Subject: Tail-sitting drone for line patrol and small freight

Hello,

We are a start-up that inspects power lines and brings urgent parts to the crews who work on them. We need an electric fixed-wing drone that sits on its tail, takes off and lands vertically, and cruises on its wing. Customers are waiting for the first units, so we want them flying soon and expect changes after the first season. After that we plan on 60 a year. It sells in the middle of the market: cost matters, but not more than reliability.

It carries 10 kg in all. About 1 kg of that is a stabilised camera, which must see all round, and from the horizon to straight down. The rest is a case of up to 170 x 170 x 150 mm. Our permit is written for 46 kg at take-off, everything included. Patrol speed is 75 km/h. With the camera alone we need two and a half hours in the air. Expect 2 g in turns and gusts.

Our landing spots are small, so the span may be 4.5 m at most. Even near the end of a flight it needs thrust of 1.3 times its loaded weight. It should survive touching down at 0.8 m/s while leaning 5 degrees.

Two people must be able to set it up and pack it without tools. The largest piece has to fit a van bay of 1.9 x 1.6 x 0.6 m. It works in light rain and on days of up to 35 °C.

Losing one power source in cruise must not bring it down. Anyone standing next to the parked aircraft must be able to cut all power from outside.

Please choose materials, processes and suppliers as you see fit.

Regards,
Operations

# The design

**What hovering and landing ask**

The permit's 46 kg weighs 451 N. In a hover each of two propellers must hold 226 N, and 1.3 times the weight means 293 N each. In flight the wing sees about 900 N at 2 g. I size the landing for 1 m/s, a little above the brief. That is 23 J, and it arrives at the tail.

**Where the surfaces and propellers go**

A tailplane would lie exactly where the aircraft has to stand, so I put the small surface in front as a canard. The tail then keeps two rubber feet and a dorsal and a ventral fin.

For lift I compare two propellers with four. Four with the same total disc area would be 566 mm each. Abreast, the outer pair would sit beyond 1 m from the centreline, so motor power would have to cross a wing joint that is opened every day. Two propellers of 800 mm at 730 mm from the centreline avoid that. Unequal thrust and two large elevons in the wash steer the hover.

The propeller size follows from power. At 226 N over 0.50 m² the ideal power is 3.1 kW, or about 4.1 kW at the shaft. A 600 mm propeller would need a third more, 5.5 kW, and the motor I choose gives 4.5 kW continuously.

**A wing that fits the van**

I choose a 4.0 m span with seams at 820 and 1,500 mm from the centreline. The first lies just outside the motors. The middle piece, blades folded inward, is 1,674 mm wide over its latches, 1,420 long with its feet and about 465 high.

A carbon tube of 28 x 25 mm carries the bending. At 2 g about 360 N a side acts outside the body, some 0.98 m out. The lever to the spar web at 134 mm is 0.85 m, so the moment is about 305 N m. On a section modulus of 785 mm³ that gives 390 MPa, with no help counted from the 18 mm rear spar. I allow 600. Full thrust bends the same tube forward with 350 N x 0.6 m, which is less; both at once make about 470 MPa.

At each seam two tubes plug in, up to 178 mm deep, and an over-centre latch pulls the panels shut. The fins join the same way. A dowel couples the two halves of each elevon as the panel slides on.

**Skins without expensive moulds**

Moulded carbon skins would be stiffer, but their moulds cost too much while changes are expected. I use vacuum-formed polycarbonate, 0.5 mm thick on the wing, with rigid foam poured behind it. The body is 1 mm, and its wide panels are lined with foam and cloth. Forming wants halves that draw from a hollow tool, so each panel parts near its chord plane.

Ribs, webs and all bulkheads but the one in the nose are laser-cut birch plywood that tabs together. Small fairings, hatch frames and bays are printed in nylon powder. At 60 a year, with changes expected, no injection mould would pay. Parts that need true bores, such as the hub, firewall and trunnion, are turned or milled aluminium.

**Motor, hub and elevon**

Each 100 mm outrunner drives its propeller directly. A loaded hover asks 9.3 N m at about 4,200 rpm, and the motor is rated for 10, with 16 at peak. At 5,200 rpm I count on 350 N for a minute. The firewall hands this to the main spar through two long M5 screws. The motor's two 12 x 28 x 8 mm bearings take it as axial load.

The blades fold on 8 mm shoulder screws. A blade pulls about 4.3 kN at top speed. Over two shear planes, 100 mm² in all, that is 43 MPa.

At full thrust the wash reaches about 34 m/s. With a hinge-moment coefficient of 0.4, an elevon then needs under 3 N m. The servo gives 5, and a carbon tube in the elevon's nose carries the torque outward.

**Energy, and where the weight lies**

Two packs of 88.8 V and 25 Ah hold 4.4 kWh and weigh 18.6 kg. Half the voltage would double the current and quadruple the heat in the same copper. The packs work in parallel, each with its own contact and fuse, so that either alone flies the aircraft on its wing. Each feeds its own 24 V converter, and a small backup battery joins them.

A loaded landing on one pack takes about 115 A, which a pack rated for 100 A would give for a minute only. So each pack has 24 rows of five 5 Ah cells, and each cell may give 25 A continuously: 125 A in all. These round cells measure 21 x 70 mm, and three layers of 40 need a case about 230 mm long without hollows. The one drawn is 215 long and hollowed for two grips, so it takes only about 100 cells. It must grow by 15 mm and get straps in place of the grips. At 70 g the 120 cells make 8.4 of the pack's 9.3 kg, and the rest is left for its case, electronics and a switch. This switch lies ahead of the poles and the tap, and the stop button opens it. The contactor alone would leave the converters' inputs, the fuses and the busbars live until the packs are out.

The packs bear on a bulkhead at the main spar, which takes their weight in a hover. The freight goes right ahead of them. There, 9 kg moves the centre of mass forward by 37 mm; in the nose bay it would be over 140. With the camera alone the centre lies only 13 mm ahead of the neutral point, which is thin.

The camera is a ball turret with direct-drive motors on three axes, hung on rubber dampers. Its head weighs about half a kilogram. If that is 10 mm out of balance it asks 0.05 N m, and each motor is rated for 0.12.

**Standing on the tail**

The two feet together give 320 N/mm. At 46 kg and 1 m/s they sink about 14 mm, and they stand 15 mm proud of the fin skids. That leaves 1 mm. Plywood webs lead the blow to both spars.

When it leans toward a fin, that fin's skid lands first, with an estimated 470 N at 8 degrees. On a 0.44 m lever and a 20 x 16 mm tube that makes about 450 MPa. Skids on the wing tips touch before the trailing edge does.

**Leads, air and rain**

Coated busbars sit on a drawer that plugs in blind and leaves through the rear hatch. Two feeds a side run through a glass tube in the wing's nose to a motor controller, whose finned plate lies in the wash. A printed nylon grille covers it, with a bar under each fin, so that the air still passes between them. Three phase leads go on to the motor. No cable crosses a field joint. The leads to the camera and to its tilt and roll motors pass a slip ring.

Cooling air enters under a hood, passes a filter down to the packs and leaves at the tail. The hood is open at its rear end, so water drains when the aircraft stands.

**Building and servicing**

The frame is bonded into the lower shell, then the upper shell closes it. Wing panels are skinned, clamped in their tools and foamed. Servos, elevons and latches follow, and the avionics, drawer and packs go in through the hatches. The avionics deck comes out with four screws, an elevon with four set screws. Two thumb screws free the freight sled, and the packs slide out behind it.

**Check against the brief**

- Payload 10 kg, case 170 x 170 x 150 mm: met in room, with 214 x 195 x 173 mm free on the sled. Missed in mass by 60 g, since the permit leaves 8.94 kg for the freight; the airframe must lose as much. The sled's hold in a hard landing is to be tested.
- 46 kg at take-off: missed by 60 g on paper. As drawn it is 37.06 kg with the camera plus 9 kg of freight. There is no margin, and the larger wing and canard add mass, so the sum must be done again with them and every airframe must be weighed.
- 75 km/h: with the camera alone, to be tested in straight flight and missed in turns. I expect the stall near 72, which leaves hardly anything for turns and gusts. **Missed at full load**: 46 kg would ask a lift coefficient of 1.5 of 1.1 m² of wing. It stalls near 85 and should cruise at 95. A wing and canard large enough to cure it would cost mass that I don't have. A 30-degree bank lifts even the 72 to 77, and the canard stalls first, so canard and wing must both grow until patrol is safe in turns and gusts, and must not use up the 13 mm between the centre of mass and the neutral point; their areas have to be worked out, and their mass must be saved elsewhere in the airframe. Even 95 leaves a loaded aircraft only 1.25 g before it stalls, so the speed that turns and gusts ask has to be worked out. May freight flights cruise at 95 or faster? All these speeds are still to be flown. The model that follows still lacks the larger wing and canard and the longer pack cases, and I can't release it without them.
- Two and a half hours: to be tested. At a lift-to-drag ratio of 10 and 60 % drive efficiency, cruise takes about 1.3 kW, which gives some three hours. The spare half hour has to carry the larger wing and canard, and may not be enough. It can't be traded for fewer cells: with the mass saved spent on the wing, four to a row would leave about 2.4 hours, and 100 A a pack, too little for a loaded landing on one.
- 2 g: to be tested. The main spar works at 390 MPa of 600, but the bonded skins and joints are unproven.
- Thrust of 1.3 times the weight: nearly empty packs still reach 5,100 rpm, so 673 N on 451 N, or 1.5. To be tested.
- Touchdown at 0.8 m/s and 5 degrees: to be tested. The fin's spar works at 450 MPa of 600. Leaning sideways, the aircraft lands on a wing tip's skid first, and what that does to the 10 mm tip spar and the wing's seams has to be worked out before release.
- Span: met as drawn, 4.0 m. The larger wing must stay within 4.5.
- Van bay: met as drawn, 1,674 x 1,420 x 465 mm of 1,900 x 1,600 x 600. The larger wing and canard must keep within that.
- No tools for set-up: met, with six latches. Whether two people can raise up to 46 kg onto its feet is to be tried.
- Camera view: met in travel, with pan ±290 degrees and tilt from 45 up to 125 down. Missed near the horizon aft, where the ventral fin and the propellers stand in the picture. Is it enough for you if the aircraft turns to show that part?
- Light rain and 35 °C: to be tested. I estimate up to 85 °C at the controllers in a long loaded hover, with their fins bare. That would burn a hand after landing, so the grilles keep hands off; what they cost in cooling has to be measured.
- One source lost in cruise: to be tested. Either pack carries the cruise, and a loaded landing takes about 115 A of the 125 A that one pack gives continuously, once its case is long enough for all its cells. How warm the sealed pack gets has to be measured.
- Outside power cut: met as drawn. The stop button opens the switch inside each pack and turns off both converters and the backup battery, so the packs feed nothing outside their cases but the 5 V signal that senses the button. That the switches open under load is to be tested. The stop button lies under the nose, about 1.25 m above the ground when the aircraft stands.
- Cost: not costed. Parts and labour have to be priced for the first units and for 60 a year.

design.py (build123d, millimetres) builds the pieces and their assembly, and ends with product, the parts list, where each made piece names the folder of its shop programs. Its other words: bodies: what moves as one, the first standing still; joins: how the copies of a body hold; joints: a tree, each at 0 in the pose drawn; stops: copies that meet at the end of a range; cables: drawn only; order: each copy with the way it comes from, and how far; show: about six seconds of the product at work; carries: the load of its use; yearly: how many are made in a year; spec: the ratings, loads, sizes and flows of such a product; drives: what moves each axis; tools: tool points with their payload; balances: it walks, flies, swims or balances. Part 1 of 5:

FILE: design.py
import math
from functools import cache

from build123d import *

# Tail-sitting canard drone, drawn in cruise: x along the span (left wing +x), nose toward -y, wing trailing edge at y = 0.
# Airframe sizes count from the wing's chord plane, which lies HEIGHT above the ventral fin's tip.
HEIGHT = 590

BODY_WALL, WING_WALL, HOOD_WALL, ELEVON_WALL = 1, 0.5, 1, 0.8
LINER, FAIRING_WALL = 3.2, 1.2  # foam and cloth behind a wide panel, and the wall of a hollow fairing
RIM, BUTT, BOND = 0.09, 0.15, 0.18  # half the glue line between two halves, a butt joint, the glue line under a skin
RIB, PLATE, PLUG = 2, 3, 8  # ribs, bulkheads and trays, and how far a cap enters its skins
RIB_TAB, TAPE = 8, 0.4  # a rib's tab in its web, and the tape inside a seam
POUR_HOLE, POUR_VENT, POUR_OFFSET = 8, 4, 16  # where the foam goes in and the air comes out, and how far these lie from a bay's ribs
CAMBER = 0.06  # of the thickness, forward only, so that the section is reflexed

# Body rows: y, half width, height above and depth below the chord plane
NOSE, TAIL, ROOT_X = -1385, -10, 258
BODY_ROWS = ((NOSE, 0, 0, 0), (-1375, 35, 32, 26), (-1355, 58, 55, 42), (-1320, 84, 82, 60), (-1240, 117, 119, 83), (-1120, 145, 147, 101), (-1010, 161, 155, 113),
             (-920, 165, 157, 119), (-520, 165, 157, 122), (-380, 164, 151, 118), (-220, 162, 134, 103), (-100, 159, 102, 81), (40, 155, 46, 42))
STEP_X, STEP_Y, STEP_R, STEP_WALL, TAIL_HALF = 220, -33, 45, 1.5, 180  # beside the elevon the root ends short of the tail, and runs back to it in a hollow arc that begins at STEP_X
BLISTER_X, BLISTER_CORNER, BLISTER_SHOULDER, BLISTER_HOLLOW = 196, 22, 12, -112  # the servo blister's inboard edge, its front corner, the width of its rounded side; where its hollow begins
BLISTER_ROWS = ((-203, 1.1), (-155, 1.7), (-120, 3.6), (-80, 7), (STEP_Y, 9.5), (0, 10.5))  # y, and its height above the root at the outer end
FULLNESS = {1: 3, -1: 2.6}  # of the section above and below: 2 would be an ellipse
DRAFT, ROOT_BLEND, HOOD_BLEND, FIN_BLEND, NACELLE_BLEND = 0.02, 8, 7, 16, 20
BLEND_SINK, BLEND_TOE = 0.5, 2  # a printed fairing's blend runs so far under the skin that it stands on, and its toe is cut back so far, to an edge of 0.5
# Hood rows: y, half width at the chord plane, height
HOOD_ROWS = ((-660, 172, 216), (-540, 172, 217), (-400, 171, 213), (-280, 171, 198), (-200, 170, 173), (-100, 170, 140), (40, 168, 66))
HOOD_FULLNESS, HOOD_LEAN = 6, 0.12
HOOD_LIP, HOOD_RAKE = (-556, 217), 18  # y and z of the inlet's top edge; its sides run forward at this angle
HOOD_BOX = (176, 579, 181)  # half width over its bonding flanges, length and depth along that slant

# Aerofoil rows: x, leading edge, trailing edge, thickness, half thickness of the trailing edge, hump on the upper side
ROOT_ROWS = ((128, -770, 0, 186, 21, 22), (150, -700, 0, 154, 17, 25), (170, -615, 0, 117, 14, 21), (195, -530, 0, 83, 12.5, 11), (225, -475, 0, 61, 12.5, 3),
             (ROOT_X, -438, 0, 51, 13, 0), (275, -422, 0, 48.5, 13, 0))
SEAM_1, SEAM_2, TIP_CAP, HALF_SPAN, SEAM_GAP = 820, 1500, 1930, 2000, 3
WING_ROWS = ((225, -475, 0, 61, 0.6, 0), (ROOT_X, -438, 0, 51, 0.6, 0), (275, -422, 0, 48.5, 0.6, 0), (314, -398, 0, 46.5, 0.6, 0), (365, -377, 0, 45, 0.6, 0),
             (460, -353, 0, 44, 0.6, 0), (SEAM_1, -302, 0, 40, 0.6, 0), (SEAM_2, -206, 0, 27, 0.6, 0), (1880, -150, 0, 20, 0.6, 0), (1945, -137, 0, 18, 0.6, 0),
             (1975, -120, 0, 14.5, 0.6, 0), (1992, -92, 0, 9.5, 0.6, 0), (HALF_SPAN, -56, 0, 3, 0.6, 0))
CANARD_Z, CANARD_TOE, CANARD_ROOT, CANARD_CAP, CANARD_TIP = 7.2, 155.5, 205, 578, 594  # CANARD_Z is its spar's height
CANARD_SET, CANARD_ARCH = -3, 12  # its angle against the wing, negative for nose down, and the height of its camber line: a high-lift section, hollow underneath, of 8 % camber at the root and 10.5 % at the tip
CANARD_PARTING = 7  # its lower skin is parted on a plane that rises so steeply from the leading edge, clear of the hollow
CANARD_ROWS = ((140, -1088, -842, 58, 1.2, 0), (152, -1072, -854, 44, 1.2, 0), (165, -1056, -866, 33, 1.2, 0), (182, -1043, -876, 26.5, 1.2, 0), (CANARD_ROOT, -1036, -880, 24, 1.2, 0),
               (400, -1014, -880, 20, 1.2, 0), (CANARD_CAP, -994, -880, 16.5, 1.2, 0), (589, -990, -880, 13.5, 1.2, 0), (CANARD_TIP, -976, -884, 4, 0.6, 0))
# Both fins are alike; their x runs outward from the seam on the stub
FIN_SPAN, FIN_CAP, DORSAL_SEAM, FIN_EDGE = 452, 430, 178, 15
VENTRAL_SEAM = FIN_SPAN - HEIGHT
FIN_ROWS = ((-110, -211, FIN_EDGE, 31, 0.6, 0), (0, -200, FIN_EDGE, 30, 0.6, 0), (220, -179, FIN_EDGE, 28, 0.6, 0), (434, -159, FIN_EDGE, 22, 0.6, 0),
            (446, -156, 10, 17, 0.6, 0), (FIN_SPAN, -146, -14, 5, 0.6, 0))

# Carbon tubes: y, z, outside and inside diameter
MAIN_SPAR, REAR_SPAR, TIP_SPAR = (-226, 2, 28, 25), (-150, 1.5, 18, 15), (-66, 0, 10, 8)
CANARD_SPAR, FIN_SPAR, FIN_PIN = (-945, 11.7, 10, 8), (-120, 0, 20, 16), (-50, 0, 8, 6)
JOINER_PLAY, SLEEVE_WALL, GLUE_PLAY = 0.1, 2, 0.3
MAIN_ENGAGED, REAR_ENGAGED, TIP_PIN_ENGAGED, FIN_ENGAGED = 178, 120, 90, 120
WEB_Y = -112  # rear face of the wing's rear web
INNER_RIBS, MIDDLE_RIBS, TIP_RIBS = (ROOT_X + BUTT, 377, 450, 700, 761, 816.5), (821.5, 890, 996, 1150, 1310, 1496.5), (1501.5, 1618, 1780)
CANARD_RIB, FIN_RIBS = 390, (0.5, 118, 280)
FIN_SPAR_END = FIN_RIBS[2] + RIB
WING_POUR, TIP_POUR, CANARD_POUR, FIN_POUR = (-187, 2), (-108, 1), (-975, 9.5), (-82, 0)  # y and z of the foam's way through the ribs
PHASE_Y, PHASE_Z, PHASE_PITCH, PHASE_D = -272, -5, 7, 6  # the three motor leads in the wing's nose
CONDUIT, CONDUIT_IN, FEED_D = (PHASE_Y, -4, 18, 16), 252, 7  # the glass tube that takes a speed controller's two feeds and its signal lead out of the body, and its mouth

# Speed controllers: each lies in a bay under the wing's nose, in its propeller's wash
ESC_AT, ESC_LEAN = (558, PHASE_Y, -19.5), 5  # the middle of the bay's rim, which leans with the skin
ESC_PLATE, ESC_CASE, ESC_FINS, ESC_SCREWS = (196, 56, 2), (116, 48, 20), (28, 6, 1.2, 14), (186, 38)  # fins: count, pitch, thickness, height
ESC_ROOM, ESC_FLANGE, ESC_PLUG, ESC_CORNER = (176, 50, 24), 8, 14, 9
ESC_GUARD = (3, 3, 2)  # the grille: how far it stands off the fins, the height of its bars and feet, and the bars' width

# Elevons
HINGE_Y, ELEVON_R, ELEVON_WEDGE, ELEVON_TRAVEL = -95, 12, 6.7, 35
ELEVON_IN, ELEVON_OUT, ELEVON_GAP = 287, 1384, 5
ELEVON_LEG = 94  # flat length of each flank, from the nose radius to the trailing edge
EDGE_STRIP = (79, 91)  # the wedge that closes the trailing edge lies between these lengths along the flank
LUG, LUG_SLOT, LUG_SLOT_END, BUSH, BUSH_OVERSIZE = 4, 6, -2, (12.1, 14, 5), 0.06
HINGE_SOCKET, LOCK_Y, LOCK_NOTCH, LOCK_SCREW, INSERT = (10, -11, 7.5), -29, 1.5, (4, 8), (5, 6)  # width, bottom and top of a lug's socket, and its set screw
HINGES = tuple(x - HINGE_SOCKET[0] / 2 for x in (INNER_RIBS[1], INNER_RIBS[4], MIDDLE_RIBS[1], MIDDLE_RIBS[4]))  # each socket lies against a rib
LUG_EYE, LUG_NECK, LUG_TANG, LUG_END, SOCKET_END = 19, 13, 9, -41, -43.5
SHOE = (35, 7, 18)  # what bridges the gap at each hinge: width, depth, height
TORQUE_TUBE = (12, 10)
BLOCK_LENGTH, BLOCK_CHORD, BLOCK_TAIL, BLOCK_SOCKET, BLOCK_PIN_X = 57, 47, 72, 36, 40
NOTCH_END, SLOT_END, TONGUE_PLAY = BLOCK_CHORD + 4, 11, 0.06
BLOCK_HOLES = ((24.5, 16), (40, 12), (51.5, 7))  # lightening: distance behind the hinge, diameter
COUPLING_RIB, COUPLING_PIN_Y, COUPLING_HOLE = 6, 40, 6.1
SERVO, SERVO_AHEAD, SERVO_SCREWS, SERVO_PILOT, SERVO_SHAFT = (56, 54, 24), 13, (18, 16), 14, 10
SERVO_KEY, SERVO_BAY, SERVO_PLATE_SCREWS = (3.5, 8), (-117, 218), ((-44, -6), (-44, 6))
HORN_X, HORN_D, HORN_LENGTH, HORN_BORE, TONGUE, TONGUE_LENGTH, HORN_PIN_X = 262, 20, 24.5, 14, 8, 7.5, 7

# Nacelles and propellers. Nacelle rows: y, half width, half height
NACELLE_X, NACELLE_FRONT, NACELLE_WALL, FIREWALL_Y = 730, -408, 1.6, -355
NACELLE_ROWS = ((NACELLE_FRONT, 53, 53), (-365, 53, 53), (-340, 53, 51), (-315, 52, 46), (-290, 46, 37), (-268, 34, 25), (-248, 14, 11))
FIREWALL_D, FIREWALL_T, TIE_X, TIE_Z, TIE_BLOCK, TIE_FRONT, TIE_SINK, TIE_THREAD, TIE_TUBE = 90, 9, 22, 9, 12, -271, 5.5, 14, (8, 6)
LEAD_Z, LEAD_PITCH, MOTOR_SOCKET, TIE_WEB_Y = -29, 10, (36, 12), -207
VENT_W, VENT_R, VENT_ARCS, FIREWALL_BORE = 15, 33.5, ((-34, -1), (45, 135), (181, 214)), 16
INLET_W, INLETS = 56, ((-400, -368), (-343, -298))
MOTOR_D, MOTOR_LENGTH, MOTOR_HUB, MOTOR_PCD, HUB_PCD, PILOT_D, PILOT_PLAY = 100, 62, 74, 44, 22, 10, 0.04
STATOR_D, STATOR_STACK = 90, (7, 40)  # where the core begins, and its length
FAN_Z, FAN_EYE, FAN_VANES = (52, 60), (18, 35), 12  # the fan in the bell's front: its rim slots open just ahead of the nacelle's lip
BLADE_X, BLADE_ROOT, HUB_PLATE, EAR_R, BLADE_DROOP, BLADE_FOLD = 44, 11, 5, 15, 2, (-119, 120.5)
BOLT_SHOULDER, BOLT_THREAD, BOLT_HEAD, BLADE_WASHER, NUT_WASHER, LOCK_NUT = (8, 25), (6, 11), (13, 3), (8.4, 16, 1.6), (6.4, 12, 1.6), (10, 7)  # the blade's bolt and what is on it
WAVE_WASHER, WAVE_GAP, SPACER = (8.4, 16, 0.5), 0.8, (32, 4)
HUB_GAP = WAVE_GAP + BLADE_ROOT + BLADE_WASHER[2]
HUB_TOP = 2 * HUB_PLATE + HUB_GAP
SPINNER_R, SPINNER_LENGTH, SPINNER_LAND, SPINNER_WAIST, SPINNER_TIP = 26, 56, 8, (18, 32), (4, 36)  # the waist: radius and height; the tip: its radius, and the flank's angle there
SPINNER_SLOT, SPINNER_BORES, SPINNER_SEAT, SPINNER_THREAD = 2 * EAR_R + 0.4, ((SPACER[0] + 0.1, 29), (22, 38), (12, 46)), 25, 8  # bores: diameter and depth
SUNK_HEAD = 6.72  # of an M3 screw to ISO 10642
SPINNER_SINK = SUNK_HEAD + 2 * (SPINNER_R - SPINNER_SEAT)
# Blade rows: radius, chord, thickness, pitch angle, camber
BLADE_ROWS = ((54, 20, 10, 0, 0), (64, 23, 9, 4, 0), (85, 37, 8, 15, 1.2), (115, 57, 8, 21, 2.6), (150, 68, 7.5, 21, 3.1), (190, 63, 6.5, 18, 2.8), (240, 52, 5, 15, 2.3),
              (300, 39, 3.6, 12.5, 1.8), (360, 27, 2.5, 11, 1.2), (392, 20, 1.8, 10, 0.9), (400, 12, 1.2, 10, 0.5))

# Draw latches: length and width; all have their screws at one pitch
BIG_LATCH, SMALL_LATCH, LATCH_SHEET, LATCH_PITCH, KEEPER_AT = (68, 44), (50, 30), 1.5, 16, 22
BIG_LATCH_AT, SMALL_LATCH_AT = -41, -32
INNER_LATCH_Y, OUTER_LATCH_Y, FIN_LATCH_Y = -197, -122, -96
NUT_PLATE, NUT_PLATE_BOND = (30, 14, 4), {0: 0.23, 90: 0.33}  # its glue line, lying along the span and across it

# Hatches: front and rear edge, half width at each, corner radius, x of the hinges
FRONT_HATCH, REAR_HATCH, INLET_OPENING = (-1237, -983, 92, 123, 24, 38), (-918, -638, 138, 138, 30, 65), (-555, -405, 118, 118, 14, 65)
HATCH_GAP, LEDGE, FRAME_BAND, FRAME_DEPTH, GASKET_SEAT, GASKET, BOSS_D, BOSS_DEPTH = 0.7, 10, 13, 4.7, 3.2, (6, 3), 9, 10
HINGE_LEAF, HINGE_STRAP, HINGE_RIB, HINGE_SHEET, KNUCKLE_D, HINGE_PIN, HINGE_FINGER, HATCH_OPEN = (18, 10), 10, 4, 1, 4, 2, 5.5, 100  # a leaf's end plate, and the widths of its strap and its rib
LEAF_SCREWS, PAD_TOP, PAD_SPIGOT, PAD_PILOT = (5.5, 19), 2.4, (5, 8), 1.8  # a pad under each leaf levels it, and its spigots take the screws
KNUCKLE, STRAP_START = (0, PAD_TOP + KNUCKLE_D / 2), KNUCKLE_D / 2 + 0.2
CATCH_SCREWS, CATCH_AT, STRIKE_AT, CATCH_FLANGE, BOLT_D, BOLT_Z, BOLT_THROW = 8.5, -26, 11, 1.5, 5, 4.6, 10
FLAP_LENGTH, FLAP_WALL = 38, 2
FILTER_FRONT, FILTER_LEDGE, FILTER_SQUEEZE, FILTER_DEPTH, FILTER_GRID = -527, 6, 0.5, (1.2, 9.5), (5, 2, 38, 50)  # the grid's windows: how many across and along, width, length
TAPPING_PILOT, M3_CLEAR, SPRING_PIN = 2.3, 3.4, (3, 20)
STAY_AT, FRAME_EYE, LID_EYE = (0.84, 0.7), 8, (10, 12, 8)  # the stay cord's ends, as shares of a hatch's length, and its eyes

# Frames and trays
# The packs bear on the main spar, and the load is strapped right ahead of them: the centre of mass lies at y = -368 with the camera alone and -405 loaded, the neutral point at -355
NOSE_FRAME, CANARD_FRAME, RING_FRAME, GUIDE_FRAME, NOSE_FLANGE = -1280, -953, -600, -375, 15
STOP_FRAME = MAIN_SPAR[0] - MAIN_SPAR[2] / 2 - PLATE - 0.1
FLOOR_Z, TRAY_Z, RAIL_Z, STANDOFF = -36, -76, 16.1, 12
POWER_Z, DECK_Z = RAIL_Z + PLATE, FLOOR_Z + PLATE + STANDOFF
TRAY_W, KEEL_X, KEEL_H, TAB, SLOT_PLAY, SLIDE_PLAY = 236, 60, 20, 70, 0.3, 0.8
SPAR_WEB_X, SPAR_WEB_T, WEB_TOP, TENON, MORTISE, WEB_TENON_Z, RAIL_TENONS, FIN_DECK_Z = 134, 6, 24, 20, 4.5, -35, (-190, -70), -42
RAIL_X, DRAWER_TAB, DRAWER_GRIP, SLEEVE_SLOT, LOOM_X = 104, (107, 20), 3, 28, 136
LOW_LEADS, HEIGHT_LEAD = (-186, -17), (-110, -4)  # y and z at which a speed controller's feeds and the height sensor's lead pass a spar web
DECK, DECK_SCREWS, DECK_HOLE = ((80, -1212), (102, -1004)), ((72, -1204), (95, -1014)), (-4, -1098, 34)
PACK, PACK_X, PACK_SOCKET, PACK_PLAY, PACK_LEAD_IN, PACK_TRIM = (119, 215, 180), 61, (40, 8, 16, 16), 3, 3, (4, 5)
DOVETAIL, DOVETAIL_PLAY, DOVETAIL_MOUTH = (14, 20, 6), 0.4, (44, 20)  # a pack rail's foot, head and height; the width and depth of the flare that finds it
PACK_RAIL, RAIL_NOSE, RAIL_PEGS, RAIL_PEG = (-646, -270), 30, (-585, -300), 6
SLED, SLED_DECK, SLED_WALL, SLED_RIB, STOP_PAD = (220, 230, 10), 2.5, (3, 50), (110, 24), (120, 18, 6, 4.2)  # the pad: width, height, free and fitted thickness
THUMB_SCREWS, THUMB_BOSS, THUMB_LENGTH, BOND_NUT = (88, -210), (20, 10), 20, (18, 6)
STRAP, STRAP_X, STRAP_Y = (25, 1.2), 100, (-48, -138)  # from the sled's rear wall
BOARD, BOARD_AT, BOARD_T, BOARD_HOLES = (110, 76), (-34, -1046), 1.6, (100, 66)
PLUGS = {"J1": (-34, 29), "J2": (34, 29), "J3": (-17, 29), "J4": (-46, 5), "J5": (38, -29), "J6": (21, -29), "J7": (6, -29), "J8": (2, -14), "J9": (0, 29), "J10": (-36, -29),
         "J11": (17, 29), "J12": (-22, -29), "J13": (-8.5, 4)}
# Units on trays: x and y of the middle, width, length, height, pitch of the two screws along the length
PACK_CONTACT, FUSE, CONTACTOR = (PACK_X, STOP_FRAME + 18, 48, 36, 30, 22), (PACK_X, -165, 28, 80, 24, 60), (0, -190, 52, 76, 36, 62)
CONVERTER, BACKUP = (66, -100, 90, 44, 30, 30), (1, -1148, 38, 56, 44, 40)
AUTOPILOT, RADIO, RECEIVER, AIR_SENSOR = (52, -1055, 44, 94, 15, 70), (48, -1158, 50, 76, 16, 56), (-42, -1184, 44, 44, 14, 28), (2, -1194, 20, 28, 12, 16)
GIMBAL_BOARD, LIDAR = (-55, -1122, 50, 50, 12, 34), (0, -20, 24, 48, 22, 36)
DRAWER_X = 55
DRAWER_PLUG, DRAWER_SOCKET = (DRAWER_X, -55, 80, 40, 28, 26), (DRAWER_X, POWER_Z + PLATE + 14, 28, 80, 22, 40)  # the socket's second size is its z on the tail plate
DRAWER_NOSE, JACK_PITCH, JACK_THREAD, SOCKET_LEADS = (56, 10, 20), 68, 13, 16
BAR, BAR_LEVEL, TERMINAL = (14, 1.5), 38, (12, 6, 12)  # the busbars' section, and their height above the power tray; a terminal's post, thread and depth
PLUS_X, FEED_X, MINUS_X = 23, 42, 96  # the lanes of the busbars
FOOT, FOOT_STUD = (40, 45), (6, 10)
FIN_SKID, WING_SKID, SKID_LENGTH = (441, 10, 20), (1968, 10, 8), 60  # x, diameter, and y of the end
SWITCH_WELL, SWITCH_Y, SWITCH_Z, STOP_X, ARMING_X, STOP_BUSH, STOP_BODY = (96, 46, 14), -1222, -64, 20, -24, 16, 26
PORT_D, PORT_FLANGE, NIPPLE_PITCH = 4, (11, 1), 6
PITOT, STATIC = (NOSE + 0.8, 90, 20, 0.9), (-1250, 14, 14, 0.22)  # air ports: y, angle below the chord plane, length, glue under the middle of the flange

# Camera turret
TURRET_Y, TURRET_Z, TURRET_R, HEAD_W, BALL_WALL, TURRET_WALL, LOOK_DOWN = -1086, -170, 72, 80, 1.5, 2.5, 14
CHEEK_X, NECK_R, NECK_TOP, CAP_Y, LENS_D, LENS_FRONT, GLASS_D = 41, 56, 96, -32, 54, -78, 46
TURRET_HOLE, WELL_TOP, WELL_SEAL = 2 * NECK_R + 10, -62, (46, 62, 9)  # the hole clears the raised lens while the turret sways on its dampers; the seal: bore, diameter, free height
GIMBAL_MOTOR, GIMBAL_PCD, GIMBAL_BORE, ROLL_BASE = (42, 18), 22, 9, 54
CAMERA, CAMERA_SCREWS, CRADLE_T, TILT_BEARING, BEARING_X = (44, 71, 38), 36, 2.5, (15, 24, 5), -42.5
TRUNNION_SPIGOT, TRUNNION_COLLAR, JOURNAL, JOURNAL_LENGTH = 13, 17, TILT_BEARING[0] + 0.01, 6
HOUSING, HOUSING_BORE, SLIP_RING, PAN_LEAD = (27, 8, 21), TILT_BEARING[1] - 0.01, (14, 17), (-14, -8)
CHEEK_SCREWS, CHEEK_SCREW_Z, CAP_SCREWS, DAMPER, DAMPER_PITCH, CAMERA_PLATE = 16, 89, 52, (15, 17), 90, 106


# ---------------------------------------------------------------- Sculpted surfaces
def steps(a, b, count):
    return [a + (b - a) * k / count for k in range(count + 1)]


@cache
def slopes(rows):
    rates = [[(q - p) / (b[0] - a[0]) for p, q in zip(a, b)] for a, b in zip(rows, rows[1:])]
    return [rates[0], *([2 * p * q / (p + q) if p * q > 0 else 0 for p, q in zip(a, b)] for a, b in zip(rates, rates[1:])), rates[-1]]


def through(rows, u):
    """The sizes at station u, on curves that pass through the rows and never overshoot them."""
    k = min(max(sum(r[0] <= u for r in rows) - 1, 0), len(rows) - 2)
    h = rows[k + 1][0] - rows[k][0]
    t = (u - rows[k][0]) / h
    return [(1 + 2 * t) * (1 - t) ** 2 * a + t * (1 - t) ** 2 * h * p + t * t * (3 - 2 * t) * b + t * t * (t - 1) * h * q
            for a, b, p, q in zip(rows[k], rows[k + 1], slopes(rows)[k], slopes(rows)[k + 1])][1:]


def solve(falling, low, high):
    """Where a falling function passes zero."""
    for _ in range(22):
        middle = (low + high) / 2
        low, high = (middle, high) if falling(middle) > 0 else (low, middle)
    return low


class Skin:
    """An outer surface: u is the station along its axis, v runs round the section, side is 1 above the chord plane and -1 below."""

    def normal(self, side, u, v):
        along = self.place(side, u + 0.01, v) - self.place(side, u - 0.01, v)
        return along.cross(self.place(side, u, v + 0.001) - self.place(side, u, v - 0.001)).normalized() * side

    def point(self, side, u, v, depth=0):
        """The point at station u that lies so deep under the surface."""
        if not depth:
            return self.place(side, u, v)
        at = u
        for _ in range(3):
            p = list(self.place(side, at, v) - self.normal(side, at, v) * depth)
            at += u - p[self.axis]
        p[self.axis] = u
        return Vector(*p)

    def half(self, side, us, vs, depth=0, floor=20):
        """All that lies deeper than depth on one side; it runs on past the chord plane."""
        wires = []
        for u in us:
            row = [self.point(side, u, v, depth) for v in vs]
            a, b = (Vector(p.X, p.Y, -side * (floor + depth)) for p in (row[0], row[-1]))
            wires.append(Wire([Edge.make_spline(row, parameters=list(range(len(row)))), Edge.make_line(row[-1], b), Edge.make_line(b, a), Edge.make_line(a, row[0])]))
        return Solid.make_loft(wires)


class Hull(Skin):
    """Full, rounded sections across y; v is the angle from +x over the top."""
    axis = 1

    def __init__(self, rows, fullness, lean, origin=None):
        self.rows = rows if origin is None else tuple((math.sqrt(r[0] - origin), *r[1:]) for r in rows)
        self.fullness, self.lean, self.origin = fullness, lean, origin

    def place(self, side, y, v):
        half, *highs = through(self.rows, y if self.origin is None else math.sqrt(y - self.origin))
        c, s, n, high = math.cos(math.radians(v)), math.sin(math.radians(v)), self.fullness[side], highs[side < 0]
        r = (abs(c) ** n + abs(s) ** n) ** (-1 / n)
        return Vector((half - self.lean * high * s * r) * c * r, y, side * high * s * r)

    def ring(self, y, depth):
        return [*(self.point(1, y, v, depth) for v in steps(0, 180, 24)), *(self.point(-1, y, v, depth) for v in steps(180, 0, 24)[1:-1])]

    def whole(self, ys, depth):
        return Solid.make_loft([Wire([Edge.make_spline(self.ring(y, depth), periodic=True, parameters=list(range(49)))]) for y in ys])

    def section(self, y, depth):
        """The room inside, as a sketch in x and z."""
        return Face(Wire([Edge.make_spline([Vector(p.X, p.Z) for p in self.ring(y, depth)], periodic=True, parameters=list(range(49)))]))

    def reach(self, y, z, depth):
        """Half the width at height z."""
        side = 1 if z > 0 else -1
        return self.point(side, y, solve(lambda v: abs(z) - abs(self.point(side, y, v, depth).Z), 0, 90), depth).X

    def crown(self, x, y):
        """The point on the top at x and y, and the normal there."""
        v = solve(lambda v: self.place(1, y, v).X - x, 0, 180)
        return self.place(1, y, v), self.normal(1, y, v)

    def seat(self, x, y):
        """A plane on the top at x and y that follows the slope along y, and stays level across."""
        at, n = self.crown(x, y)
        return Plane(at, (1, 0, 0), (0, n.Y, n.Z))


class Foil(Skin):
    """NACA four-digit sections across x; v is the root of the chord fraction. camber is a share of the thickness, arch a height at mid chord."""
    axis = 0

    def __init__(self, rows, camber, arch=0):
        self.rows, self.camber, self.arch = rows, camber, arch

    def place(self, side, x, v):
        front, back, thick, edge, hump = through(self.rows, x)
        s = v * v
        half = 5 * thick * (0.2969 * abs(v) - 0.126 * s - 0.3516 * s ** 2 + 0.2843 * s ** 3 - 0.1036 * s ** 4) + edge * s ** 4
        rise = 15 * self.camber * thick * s * (1 - s) ** 5 + 4 * self.arch * s * (1 - s) + 6.75 * hump * s * s * (1 - s) * (side > 0)
        return Vector(x, front + (back - front) * s, side * math.copysign(half, v) + rise)

    def fraction(self, x, y):
        front, back = through(self.rows, x)[:2]
        return math.sqrt((y - front) / (back - front))

    def ring(self, x, depth, back=None):
        vs = steps(0, 1 if back is None else self.fraction(x, back), 18)
        row = [*(self.point(1, x, v, depth) for v in vs[::-1]), *(self.point(-1, x, v, depth) for v in vs[1:])]
        for k in (0, -1) if back is not None else ():
            row[k] = Vector(x, back, row[k].Z)
        return row

    def whole(self, xs, depth=0, back=None):
        return Solid.make_loft([closed(self.ring(x, depth, back)) for x in xs], ruled=len(xs) == 2)

    def hollow(self, xs, depth, share):
        """The room in a fairing, as far back as a share of the chord."""
        return Solid.make_loft([closed(self.ring(x, depth, self.place(1, x, math.sqrt(share)).Y)) for x in xs], ruled=len(xs) == 2)

    def section(self, x, depth, back):
        """The room inside ahead of y = back, as a sketch in y and z."""
        return Face(closed([Vector(p.Y, p.Z) for p in self.ring(x, depth, back)]))

    def seat(self, x, y):
        """The plane that touches the upper side at x and y."""
        a, b = (self.place(1, u, self.fraction(u, y)) for u in (x, x + 1))
        return Plane(a, b - a, self.normal(1, x, self.fraction(x, y)))


def closed(row):
    return Wire([Edge.make_spline(row, parameters=list(range(len(row)))), Edge.make_line(row[-1], row[0])])


def block(x0, x1, y0, y1, z0, z1):
    return Solid.make_box(abs(x1 - x0), abs(y1 - y0), abs(z1 - z0), Plane((min(x0, x1), min(y0, y1), min(z0, z1))))


def wall_between(outer, inner, limits):
    """The thin wall between two forms that are both trimmed to a block: their own faces, closed by the rims that lie in the block's sides."""
    on_side = lambda face: face.geom_type == GeomType.PLANE and limits.shell().distance_to(face.center()) < 0.001
    outside, inside = ((form & limits).faces() for form in (outer, inner))
    rims = Compound(outside.filter_by(on_side)).cut(*inside.filter_by(on_side))
    return Solid(Shell([*(face for face in outside + inside if not on_side(face)), *rims.faces()]))


def rod(at, along, d, length):
    return Solid.make_cylinder(d / 2, length, Plane(at, z_dir=along))


def drill(holes):
    """Takes holes (start, direction, diameter, depth) out of the part that is being built."""
    if holes:
        add([rod(*hole) for hole in holes], mode=Mode.SUBTRACT)


def down(plane, spots, d, depth, above=4):
    """Holes square to a plane."""
    return [(plane.from_local_coords((x, y, above)), -plane.z_dir, d, depth + above) for x, y in spots]


def other_hand(part):
    with BuildPart() as p:
        add(part.mirror(Plane.YZ))
    return p.part


HULL, HOOD = Hull(BODY_ROWS, FULLNESS, DRAFT, NOSE), Hull(HOOD_ROWS, {1: HOOD_FULLNESS}, HOOD_LEAN)
ROOT, WING, CANARD, FIN = Foil(ROOT_ROWS, CAMBER), Foil(WING_ROWS, CAMBER), Foil(CANARD_ROWS, 0, CANARD_ARCH), Foil(FIN_ROWS, 0)
CHORDWISE = [-0.06, -0.03, *steps(0, 0.12, 4), 0.16, 0.21, 0.27, *steps(0.34, 1.02, 11)]
AROUND = steps(-6, 186, 32)
FORE, AFT, UP, DOWN, LEFT, RIGHT = (0, -1, 0), (0, 1, 0), (0, 0, 1), (0, 0, -1), (1, 0, 0), (-1, 0, 0)
CANARD_PLACE = Pos(0, CANARD_SPAR[0], CANARD_Z) * Rot(-CANARD_SET, 0, 0) * Pos(0, -CANARD_SPAR[0], -CANARD_SPAR[1])


# ---------------------------------------------------------------- Body shells, hood and fin stubs
def blended(form, radius, beyond):
    """Rounds the two long creases in which the wing roots meet the sides."""
    return form.solid().fillet(radius, [e for e in form.edges() if beyond < abs((e @ 0.5).X) < 172 and e.length > 400 and abs((e @ 0.5).Z) > 30])


@cache
def body_form(side, depth=0):
    """Half of the body with both wing roots flowing out of it."""
    stations = [*(NOSE + max(depth, 0) + t * t for t in steps(0.6, 17, 14)), *steps(-1056, 14 + depth, 27)]
    root = ROOT.half(side, steps(132, 268 + depth, 14), [-0.045, -0.025, *CHORDWISE[2:]], depth, 27)
    return blended(HULL.half(side, stations, AROUND, depth).fuse(root, root.mirror(Plane.YZ)), ROOT_BLEND + depth, 135)


def step_prism(grow=0):
    """What the left wing root lacks behind its step."""
    with BuildPart() as p:
        with BuildSketch(Plane.XY.offset(-60)):
            with Locations((STEP_X + STEP_R, STEP_Y + 2 * STEP_R)):
                RectangleRounded(4 * STEP_R + 2 * grow, 4 * STEP_R + 2 * grow, STEP_R + grow)
        extrude(amount=120)
    return p.part


def body_shell(side):
    with BuildPart() as p:
        add(wall_between(body_form(side), body_form(side, BODY_WALL), block(-ROOT_X, ROOT_X, NOSE - 5, TAIL, side * RIM, side * 200)))
        add([step_prism(), step_prism().mirror(Plane.YZ)], mode=Mode.SUBTRACT)
    return p.part


def sleeve_holes(z, along, depth, play=0.25):
    return [((0, y, z), along, d + 2 * SLEEVE_WALL + play, depth) for y, _, d, _ in (FIN_SPAR, FIN_PIN)]


def upper_shell_holes():
    hinges = [hole for hatch in OPENINGS for hole in spigot_holes(hatch, -1)]
    strikes = [hole for hatch in HATCHES for hole in down(catch_seat(hatch, STRIKE_AT), CATCH_PAIR, M3_CLEAR, 6)]
    y, _, d, _ = CANARD_SPAR
    return [*hinges, *strikes, *sleeve_holes(120, DOWN, 55), *(((way * 170, y, CANARD_Z), (-way, 0, 0), d + 0.5, 20) for way in (1, -1))]


def port_seats():
    """A plane in the skin, its z pointing inward, for the pitot, which faces the air at the cruising attitude, and for a static port on each side"""
    return [Plane(HULL.place(-1, y, v), z_dir=-HULL.normal(-1, y, v)) for y, v in (PITOT[:2], STATIC[:2], (STATIC[0], 180 - STATIC[1]))]


def lower_shell_holes():
    ports = [(seat.origin - seat.z_dir * 2, seat.z_dir, PORT_D + 0.2, 8) for seat in port_seats()]
    return [*sleeve_holes(-95, UP, 40), *ports]


def well_outline(grow=0):
    width, length, radius = SWITCH_WELL
    with BuildSketch() as s:
        with Locations((0, SWITCH_Y)):
            RectangleRounded(width + 2 * grow, length + 2 * grow, radius + grow)
    return s.sketch


def well_prism(grow, top):
    return Solid.extrude(Pos(0, 0, top) * well_outline(grow).face(), (0, 0, -60))


def make_upper_shell():
    with BuildPart() as p:
        add(body_shell(1))
        for hatch in OPENINGS:
            add(hatch_prism(hatch, 0), mode=Mode.SUBTRACT)
        drill(upper_shell_holes())
    return p.part


def make_lower_shell():
    with BuildPart() as p:
        add(body_shell(-1))
        add(well_prism(0, -50), mode=Mode.SUBTRACT)
        drill([((0, TURRET_Y, -60), DOWN, TURRET_HOLE, 80), *lower_shell_holes()])
    return p.part


def make_switch_well():
    """Bonded behind an opening under the nose, at chest height when the aircraft stands: the stop button and the arming switch are worked from outside"""
    belly = lambda depth: HULL.half(-1, steps(SWITCH_Y - 45, SWITCH_Y + 45, 6), steps(20, 160, 20), depth)
    with BuildPart() as p:
        add(well_prism(LEDGE, SWITCH_Z + PLATE))
        add(belly(BODY_WALL + BOND + RIB), mode=Mode.SUBTRACT)
        add(well_prism(RIB, SWITCH_Z + PLATE))
        add(belly(BODY_WALL + BOND), mode=Mode.INTERSECT)
        add(well_prism(0, SWITCH_Z), mode=Mode.SUBTRACT)
        drill([((x, SWITCH_Y, SWITCH_Z), UP, d + 0.4, PLATE) for x, d in ((STOP_X, STOP_BUSH), (ARMING_X, 6))])
    return p.part


def make_turret_well():
    """Bonded behind the belly's opening, it takes the turret's neck and shuts it off from the avionics. Only the pan motor passes its roof, inside a foam ring that presses
    the camera plate, so nothing rubs and the dampers stay free"""
    belly = lambda depth: HULL.half(-1, steps(TURRET_Y - 80, TURRET_Y + 80, 8), steps(30, 150, 18), depth)
    barrel = lambda d, top: rod((0, TURRET_Y, top), DOWN, d, 70)
    with BuildPart() as p:
        add(barrel(TURRET_HOLE + 2 * LEDGE, WELL_TOP))
        add(belly(BODY_WALL + BOND + FAIRING_WALL), mode=Mode.SUBTRACT)
        add(barrel(TURRET_HOLE + 2 * FAIRING_WALL, WELL_TOP))
        add(belly(BODY_WALL + BOND), mode=Mode.INTERSECT)
        add([barrel(TURRET_HOLE, WELL_TOP - BALL_WALL), barrel(WELL_SEAL[0], WELL_TOP + 1)], mode=Mode.SUBTRACT)
    return p.part


def blister_form(depth=0):
    """The wing root's top, raised more and more toward the step, with a rounded inboard side."""
    edge = BLISTER_ROWS[0][1]

    def top(x, y):
        across = max(x - BLISTER_X, 0)
        share = math.sin(math.radians(90 * min(across / BLISTER_SHOULDER, 1))) * (0.6 + 0.4 * across / (ROOT_X - BLISTER_X))
        return ROOT.place(1, x, ROOT.fraction(x, y)) + (0, 0, edge + share * (through(BLISTER_ROWS, y)[0] - edge) - depth)

    def section(y):
        row = [top(x, y) for x in (*steps(BLISTER_X - 1, BLISTER_X + BLISTER_SHOULDER, 4), *steps(BLISTER_X + 20, ROOT_X + 2, 4))]
        a, b = (Vector(q.X, y, 0) for q in (row[0], row[-1]))
        return Wire([Edge.make_spline(row, parameters=[q.X for q in row]), Edge.make_line(row[-1], b), Edge.make_line(b, a), Edge.make_line(a, row[0])])
    return Solid.make_loft([section(y) for y in steps(BLISTER_ROWS[0][0] - 2, TAIL, 10)])


@cache
def make_left_servo_blister():
    """Fairs the servo's bay, and carries the root's top on to the step. A piece of its own"""
    front = BLISTER_ROWS[0][0]
    room = blister_form(FAIRING_WALL) & block(BLISTER_X + BLISTER_SHOULDER, ROOT_X - STEP_WALL, BLISTER_HOLLOW, STEP_Y - STEP_WALL, 0, 80)
    with BuildPart() as p:
        with BuildSketch(Plane.XY.offset(5)) as s:
            Polygon((BLISTER_X, front), (ROOT_X, front), (ROOT_X, TAIL - 1), (BLISTER_X, TAIL - 1), align=None)
            fillet(s.vertices().group_by(Axis.Y)[0].sort_by(Axis.X)[0], BLISTER_CORNER)
        extrude(amount=60)
        add(blister_form(), mode=Mode.INTERSECT)
        add(ROOT.half(1, steps(BLISTER_X - 6, ROOT_X + 6, 8), steps(0.6, 1.02, 8), -BUTT), mode=Mode.SUBTRACT)
        add([step_prism(), room], mode=Mode.SUBTRACT)
    return p.part


def make_right_servo_blister():
    return other_hand(make_left_servo_blister())


def laid_in(point, stations, vs, thick):
    """A layer behind a skin; point gives the place at a station, round the section and so deep behind it."""
    def section(u):
        outer, inner = ([point(u, v, depth) for v in vs] for depth in (0.1, 0.1 + thick))
        curves = [Edge.make_spline(row, parameters=list(range(len(row)))) for row in (outer, inner[::-1])]
        return Face(Wire([curves[0], Edge.make_line(outer[-1], inner[-1]), curves[1], Edge.make_line(inner[0], outer[0])]))
    with BuildPart() as p:
        loft([section(u) for u in stations])
    return p.part


# Liners: surface, its wall, side, first and last station, the angle from the chord plane at which it begins; area in m2
LINERS = {"Front belly liner": (HULL, BODY_WALL, -1, CANARD_FRAME + 6, RING_FRAME - 3, 22, 0.12), "Middle belly liner": (HULL, BODY_WALL, -1, RING_FRAME + 6, GUIDE_FRAME - 3, 40, 0.06),
          "Rear belly liner": (HULL, BODY_WALL, -1, GUIDE_FRAME + 6, STOP_FRAME - 3, 44, 0.03), "Hood liner": (HOOD, HOOD_WALL, 1, -505, -225, 52, 0.07),
          "Front hatch liner": (HULL, BODY_WALL, 1, FRONT_HATCH[0] + 13, FRONT_HATCH[1] - 34, 60, 0.03), "Rear hatch liner": (HULL, BODY_WALL, 1, REAR_HATCH[0] + 13, REAR_HATCH[1] - 34, 54, 0.05)}


def liner(name, holes=()):
    """A foam core and a ply of cloth, bagged down in epoxy inside a wide panel, make it a sandwich"""
    skin, wall, side, first, last, edge, _ = LINERS[name]
    with BuildPart() as p:
        add(laid_in(lambda y, v, depth: skin.point(side, y, v, wall + depth), steps(first, last, 8), steps(edge, 180 - edge, 22), LINER))
        drill(holes)
    return p.part


# Tapes: surface, first and last station, how far it laps round the section each way
SEAM_TAPES = {"nose": (HULL, NOSE_FRAME + 6, CANARD_FRAME - 3, 7), "side": (HULL, CANARD_SPAR[0] + 8, -690, 6), "root": (ROOT, 182, ROOT_X - 5, 0.15)}


@cache
def seam_tape(name):
    """Glass tape, laid in epoxy inside the seam between the two shells"""
    skin, first, last, lap = SEAM_TAPES[name]
    return laid_in(lambda u, v, depth: skin.point(1 if v >= 0 else -1, u, abs(v), BODY_WALL + depth), steps(first, last, 20), steps(-lap, lap, 10), TAPE)


HOOD_PLACE = Pos(0, *HOOD_LIP) * Rot(-HOOD_RAKE, 0, 0)


def hood_form(depth=0):
    """The hood, and a layer over both wing roots for its flanges; from the inlet's top edge."""
    root = ROOT.half(1, steps(142 - depth, 190 + depth, 6), CHORDWISE, depth - HOOD_WALL - BOND, 27)
    form = HOOD_PLACE.inverse() * HOOD.half(1, steps(-640 - depth, 36 + depth, 22), steps(-3, 183, 40), depth).fuse(root, root.mirror(Plane.YZ))
    (half, length, low), past = HOOD_BOX, 6 + depth
    return blended(form & block(-half - past, half + past, -past, length + past, -low - past, 100), HOOD_BLEND + depth, 150)


def hood_holes():
    back = HOOD_PLACE.inverse()
    return [((back * Pos(at)).position, (back * Pos(along)).position - back.position, d, depth) for at, along, d, depth in sleeve_holes(160, DOWN, 60)]


def make_hood():
    """Leads the cooling air over the inlet filter; it is open at the tail, where rain leaves it. Its sides stand on the wing roots."""
    half, length, depth = HOOD_BOX
    with BuildPart() as p:
        add(wall_between(hood_form(), hood_form(HOOD_WALL), block(-half, half, 0, length, -depth, 100) & HOOD_PLACE.inverse() * block(-ROOT_X, ROOT_X, NOSE, 200, 0, 400)))
        drill(hood_holes())
    return p.part


DORSAL, VENTRAL = Pos(0, 0, DORSAL_SEAM) * Rot(0, -90, 0), Pos(0, 0, VENTRAL_SEAM) * Rot(0, 90, 0)


def toes(part):
    """The edges at which a blend runs out on the skin."""
    sides = [(e, [f.normal_at(e @ 0.5) for f in part.faces() if e in f.edges()]) for e in part.edges() if e.length > 15]
    return [e for e, normals in sides if normals[0].get_angle(normals[-1]) > 150]


def web_round(tube_sizes, x0, x1, more=0):
    """What stays of a hollow fairing round a tube."""
    y, _, d, _ = tube_sizes
    half = d / 2 + more + 1.5
    return block(x0, x1, y - half, y + half, -60, 60)

def fin_stub(place, skin, side):
    """The hollow fairing that a fin plugs onto: blended into the surface that it stands on as far as the tail, with a flat for the keeper."""
    base = lambda depth, more=0: place.inverse() * skin.half(side, steps(-260 - more, 38 + more, 10), steps(40 - more, 140 + more, 14), depth)
    fin, half = FIN.whole(steps(-108, 40, 6)), BIG_LATCH[1] / 2 - 1.5
    form = (fin.fuse(base(BLEND_SINK)) & block(-200, 60, -300, TAIL, -200, 200)).solid()
    with BuildPart() as p:
        add(form.fillet(FIN_BLEND, [e for e in form.edges() if e.length > 300 and -105 < (e @ 0.5).X < 20 and -230 < (e @ 0.5).Y < -150 and abs((e @ 0.5).Z) < 25]))
        add(fin & block(-200, 60, TAIL, 50, -50, 50))
        add(block(-150, -FIN_RIBS[0], -250, 50, -60, 60), mode=Mode.INTERSECT)
        add([base(-BUTT, 2), FIN_LATCH.location * block(0, 28, -half, half, 0, 30)], mode=Mode.SUBTRACT)
        chamfer(toes(p.part), BLEND_TOE)
        solid = [*(web_round(sizes, -120, 0, SLEEVE_WALL) for sizes in (FIN_SPAR, FIN_PIN)), FIN_LATCH.location * block(0, KEEPER_AT + 5, -half - 2, half + 2, -11, 5)]
        add(FIN.whole([-112, -RIB - FIN_RIBS[0]], FAIRING_WALL, TAIL - 4).cut(*solid), mode=Mode.SUBTRACT)
        drill([((0, y, 0), RIGHT, d + 2 * SLEEVE_WALL + 0.4, 120) for y, _, d, _ in (FIN_SPAR, FIN_PIN)])
        drill(down(FIN_LATCH, KEEPER_SCREWS, TAPPING_PILOT, 10))
    return p.part


def make_dorsal_stub():
    return fin_stub(DORSAL, HOOD, 1)


def make_ventral_stub():
    return fin_stub(VENTRAL, HULL, -1)


# ---------------------------------------------------------------- Wing, canard and fin skins
# Panels: surface, first and last station, rear edge
INNER_PANEL = (WING, ROOT_X + BUTT, SEAM_1 - SEAM_GAP / 2, WEB_Y)
MIDDLE_PANEL = (WING, SEAM_1 + SEAM_GAP / 2, SEAM_2 - SEAM_GAP / 2, WEB_Y)
TIP_PANEL = (WING, SEAM_2 + SEAM_GAP / 2, TIP_CAP, 0)
CANARD_PANEL = (CANARD, CANARD_ROOT + BUTT, CANARD_CAP, CANARD_ROWS[-2][2])
FIN_PANEL = (FIN, FIN_RIBS[0], FIN_CAP, FIN_EDGE)

INNER_LATCH, OUTER_LATCH = WING.seat(SEAM_1, INNER_LATCH_Y), WING.seat(SEAM_2, OUTER_LATCH_Y)
FIN_LATCH = Plane(FIN.seat(0, FIN_LATCH_Y).location * Rot(0, 0, 180))
BIG_LATCH_SCREWS = [(BIG_LATCH_AT, k * LATCH_PITCH / 2) for k in (-1, 1)]
SMALL_LATCH_SCREWS = [(SMALL_LATCH_AT + k * LATCH_PITCH / 2, 0) for k in (-1, 1)]
KEEPER_SCREWS = [(KEEPER_AT, k * LATCH_PITCH / 2) for k in (-1, 1)]
UNDER_BIG_LATCH, UNDER_SMALL_LATCH, UNDER_KEEPER = (Pos(x, 0, -WING_WALL - NUT_PLATE_BOND[turn] - NUT_PLATE[2]) * Rot(0, 0, turn)
                                                    for x, turn in ((BIG_LATCH_AT, 90), (SMALL_LATCH_AT, 0), (KEEPER_AT, 90)))
NACELLE_LEADS = [NACELLE_X + k * LEAD_PITCH for k in (-1, 0, 1)]
KEY_HOLES = [((x, HINGE_Y + LOCK_Y, -25), UP, LOCK_SCREW[0] + 1, 17) for x in HINGES]
SKIN_HOLES = {
    (INNER_PANEL, 1): [*down(INNER_LATCH, BIG_LATCH_SCREWS, M3_CLEAR, 4), *(((NACELLE_X + k * TIE_X, -325, TIE_Z), AFT, TIE_TUBE[0] + 1, 42) for k in (-1, 1))],
    (INNER_PANEL, -1): [*(((x, -325, PHASE_Z - 1), AFT, PHASE_D + 1.5, 36) for x in NACELLE_LEADS), *KEY_HOLES[:2]],
    (MIDDLE_PANEL, -1): KEY_HOLES[2:],
    (MIDDLE_PANEL, 1): [*down(INNER_LATCH, KEEPER_SCREWS, M3_CLEAR, 4), *down(OUTER_LATCH, SMALL_LATCH_SCREWS, M3_CLEAR, 4)],
    (TIP_PANEL, 1): down(OUTER_LATCH, KEEPER_SCREWS, M3_CLEAR, 4),
    (FIN_PANEL, 1): down(FIN_LATCH, BIG_LATCH_SCREWS, M3_CLEAR, 4),
}


ESC_SEAT = Plane(Pos(*ESC_AT) * Rot(-ESC_LEAN, 0, 0))  # its z points into the wing
# The turn that lays the canard's lower parting level, with its trailing edge along x, and the parting's height after it
CANARD_SWEEP, PARTING = math.degrees((CANARD_ROWS[6][1] - CANARD_ROWS[4][1]) / (CANARD_CAP - CANARD_ROOT)), math.radians(CANARD_PARTING)
CANARD_TILT = (-CANARD_PARTING, -CANARD_SWEEP * math.sin(PARTING) * math.cos(PARTING), -CANARD_SWEEP * math.sin(PARTING) ** 2)
CANARD_SEAM = (Rot(*CANARD_TILT) * Pos(CANARD_ROOT, CANARD_ROWS[4][1], 0)).position.Z - 3 * RIM


def esc_window():
    """The opening in the left inner lower skin, in plan."""
    with BuildSketch() as s:
        with Locations(ESC_AT[:2]):
            RectangleRounded(ESC_PLATE[0] + SLIDE_PLAY, ESC_PLATE[1] + 2 * SLIDE_PLAY, ESC_CORNER)
    return s.sketch


def panel_stations(panel, a, b):
    return [a + (b - a) * t ** 1.8 for t in steps(0, 1, 18)] if panel is INNER_PANEL else steps(a, b, 10)


def panel_form(panel, side, depth=0):
    foil, x0, x1, _ = panel
    return foil.half(side, panel_stations(panel, x0 - 3 - depth, x1 + 3 + depth), CHORDWISE, depth, 24)


@cache
def panel_skin(panel, side):
    _, x0, x1, back = panel
    hollow = (panel, side) == (CANARD_PANEL, -1)
    with BuildPart() as p:
        add(panel_form(panel, side))
        add(block(x0 + BUTT, x1 - BUTT, NOSE, back, -50, 50) if hollow else block(x0, x1, NOSE, back, side * RIM, side * 50), mode=Mode.INTERSECT)
        add(panel_form(panel, side, WING_WALL), mode=Mode.SUBTRACT)
        if hollow:
            add(Rot(*CANARD_TILT).inverse() * block(0, HALF_SPAN, NOSE, 0, CANARD_SEAM, CANARD_SEAM + 50), mode=Mode.SUBTRACT)
        if (panel, side) == (INNER_PANEL, -1):
            extrude(esc_window(), amount=-40, mode=Mode.SUBTRACT)
        drill(SKIN_HOLES.get((panel, side)))
    return p.part


def make_left_inner_upper_skin():
    return panel_skin(INNER_PANEL, 1)


def make_right_inner_upper_skin():
    return other_hand(panel_skin(INNER_PANEL, 1))


def make_left_inner_lower_skin():
    return panel_skin(INNER_PANEL, -1)


def make_right_inner_lower_skin():
    return other_hand(panel_skin(INNER_PANEL, -1))


def make_left_middle_upper_skin():
    return panel_skin(MIDDLE_PANEL, 1)


def make_right_middle_upper_skin():
    return other_hand(panel_skin(MIDDLE_PANEL, 1))


def make_left_middle_lower_skin():
    return panel_skin(MIDDLE_PANEL, -1)


def make_right_middle_lower_skin():
    return other_hand(panel_skin(MIDDLE_PANEL, -1))


def make_left_tip_upper_skin():
    return panel_skin(TIP_PANEL, 1)


def make_right_tip_upper_skin():
    return other_hand(panel_skin(TIP_PANEL, 1))


def make_left_tip_lower_skin():
    return panel_skin(TIP_PANEL, -1)


def make_right_tip_lower_skin():
    return other_hand(panel_skin(TIP_PANEL, -1))


def make_left_canard_upper_skin():
    return panel_skin(CANARD_PANEL, 1)


def make_right_canard_upper_skin():
    return other_hand(panel_skin(CANARD_PANEL, 1))


def make_left_canard_lower_skin():
    return panel_skin(CANARD_PANEL, -1)


def make_right_canard_lower_skin():
    return other_hand(panel_skin(CANARD_PANEL, -1))


def make_fin_latch_skin():
    return panel_skin(FIN_PANEL, 1)


def make_fin_plain_skin():
    return panel_skin(FIN_PANEL, -1)


# ---------------------------------------------------------------- Ribs, webs, caps and fairings
def seat_for(tube, play=GLUE_PLAY):
    y, z, d, _ = tube
    return y, z, d + play, d + play


def pour_hole(at):
    return *at, POUR_HOLE, POUR_HOLE


def rib(foil, x, back, holes, thick=RIB, depth=WING_WALL + BOND, tab=None):
    """A flat rib from x = 0 outward, cut to the section at its outer face. Holes: y, z, length, height; a tab at its back: length, height."""
    with BuildPart() as p:
        with BuildSketch(Plane.YZ):
            add(foil.section(x + thick, depth, back))
            if tab:
                with Locations((back, 0)):
                    Rectangle(2 * tab[0], tab[1])
            for y, z, length, height in holes:
                with Locations((y, z)):
                    if length > height:
                        SlotOverall(length, height, mode=Mode.SUBTRACT)
                    else:
                        Circle(height / 2, mode=Mode.SUBTRACT)
        extrude(amount=thick)
    return p.part


PHASE_SLOT = (PHASE_Y, PHASE_Z, 27, 11)


def make_root_rib():
    """Closes the body's wing root ahead of the servo plate, which its key holds against the servo's torque."""
    holes = [seat_for(MAIN_SPAR), seat_for(REAR_SPAR), seat_for(CONDUIT), (-340, 3, 100, 22), (-186, 2, 36, 24)]
    return rib(ROOT, ROOT_X - PLATE, WEB_Y, holes, PLATE, BODY_WALL + BOND, SERVO_KEY)


SERVO_HOLES = [(a * SERVO_SCREWS[0] / 2, b * SERVO_SCREWS[1] / 2) for a in (-1, 1) for b in (-1, 1)]


def make_servo_plate():
    """Closes the wing root beside the elevon. With the elevon off and two screws out, it draws outward with the servo on it"""
    screws = [(y, z, M3_CLEAR, M3_CLEAR) for y, z in (*((HINGE_Y + y, z) for y, z in SERVO_HOLES), *SERVO_PLATE_SCREWS)]
    length, height = (size + 0.15 for size in SERVO_KEY)
    with BuildPart() as p:
        add(rib(ROOT, ROOT_X - PLATE, STEP_Y - STEP_WALL - SLOT_PLAY, [(HINGE_Y, 0, SERVO_PILOT + 0.3, SERVO_PILOT + 0.3), *screws], PLATE, BODY_WALL + 0.4))
        add([block(0, PLATE, NOSE, WEB_Y + SLOT_PLAY, -50, 50), block(0, PLATE, WEB_Y, WEB_Y + length, -height / 2, height / 2)], mode=Mode.SUBTRACT)
    return p.part


@cache
def make_left_servo_bay():
    """Bonded between both shells; its rear wall shuts the step, its closed end holds the servo's case, and it takes the servo plate's screws."""
    (depth, length, height), face, (flange, closed_to), wall = SERVO, ROOT_X - PLATE, SERVO_BAY, STEP_WALL
    front, back, floor, half = HINGE_Y - SERVO_AHEAD - 0.4, HINGE_Y - SERVO_AHEAD + length + 0.4, face - depth - 1, height / 2 + 0.3
    with BuildPart() as p:
        add([step_prism(wall), block(floor - wall, face, front - wall, back + wall, -60, 60), block(face - RIB, face, flange, front, -60, 60), block(face - 14, face, back, STEP_Y, -60, 60)])
        add([step_prism(), block(floor, ROOT_X, front, back, -half, half), block(closed_to, ROOT_X, front, back, -70, 70),
             *(block(floor, ROOT_X, front, back, k * (half + wall), k * 70) for k in (-1, 1))], mode=Mode.SUBTRACT)
        add(ROOT.whole(steps(TAIL_HALF + 0.1, ROOT_X, 8), BODY_WALL + BOND, TAIL), mode=Mode.INTERSECT)
        drill([((floor, (front + back) / 2, 0), RIGHT, 18, PLATE), *(((face, y, z), RIGHT, TAPPING_PILOT, 12) for y, z in SERVO_PLATE_SCREWS)])
    return p.part


def make_right_servo_bay():
    return other_hand(make_left_servo_bay())


def make_inner_rib(k):
    """The first and the last are shut against the foam."""
    ways = ([], [(-186, 2, 36, 20), (-315, 3, 60, 18)], [(-186, 2, 36, 20), (-320, 2, 28, 12)], [(-186, 2, 36, 20), PHASE_SLOT], [pour_hole(WING_POUR)], [])[k]
    return rib(WING, INNER_RIBS[k], WEB_Y - RIB - 0.1, [seat_for(MAIN_SPAR), seat_for(REAR_SPAR), *[seat_for(CONDUIT)] * (k < 3), *ways], tab=(RIB, RIB_TAB))


def make_middle_rib(k):
    """The first three hand the main joiner's load to the spar that runs on, and have no window; the first and the last are shut against the foam."""
    ways = ([], [pour_hole(WING_POUR)], [pour_hole(WING_POUR)], [(-200, 2, 56, 16)], [(-188, 2, 36, 12)], [])[k]
    return rib(WING, MIDDLE_RIBS[k], WEB_Y - RIB - 0.1, [seat_for(REAR_SPAR), *[seat_for(MAIN_SPAR)] * (k < 3), *ways], tab=(RIB, RIB_TAB))


def make_tip_rib(k):
    return rib(WING, TIP_RIBS[k], -24, [seat_for(TIP_SPAR), *([seat_for(REAR_SPAR)], [seat_for(REAR_SPAR), (-106, 1, 50, 11)], [(-112, 1, 56, 10)])[k]])


def make_canard_rib():
    return rib(CANARD, CANARD_RIB, -902, [seat_for(CANARD_SPAR), (*CANARD_POUR, 32, 9)])


def make_fin_rib(k):
    return rib(FIN, FIN_RIBS[k], -12, [seat_for(FIN_SPAR), *([seat_for(FIN_PIN)], [seat_for(FIN_PIN), (*FIN_POUR, 36, 13)], [(-72, 0, 56, 11)])[k]])


STUB_TONGUE = (1400, 1440, 8)  # from, to, height


def web_outline(y, x0, x1):
    """The room between the wing's skins at y, in x and z."""
    edge = lambda side: [(x, WING.point(side, x, WING.fraction(x, y), WING_WALL + BOND).Z) for x in steps(x0, x1, math.ceil((x1 - x0) / 50))]
    return [*edge(-1), *edge(1)[::-1]]
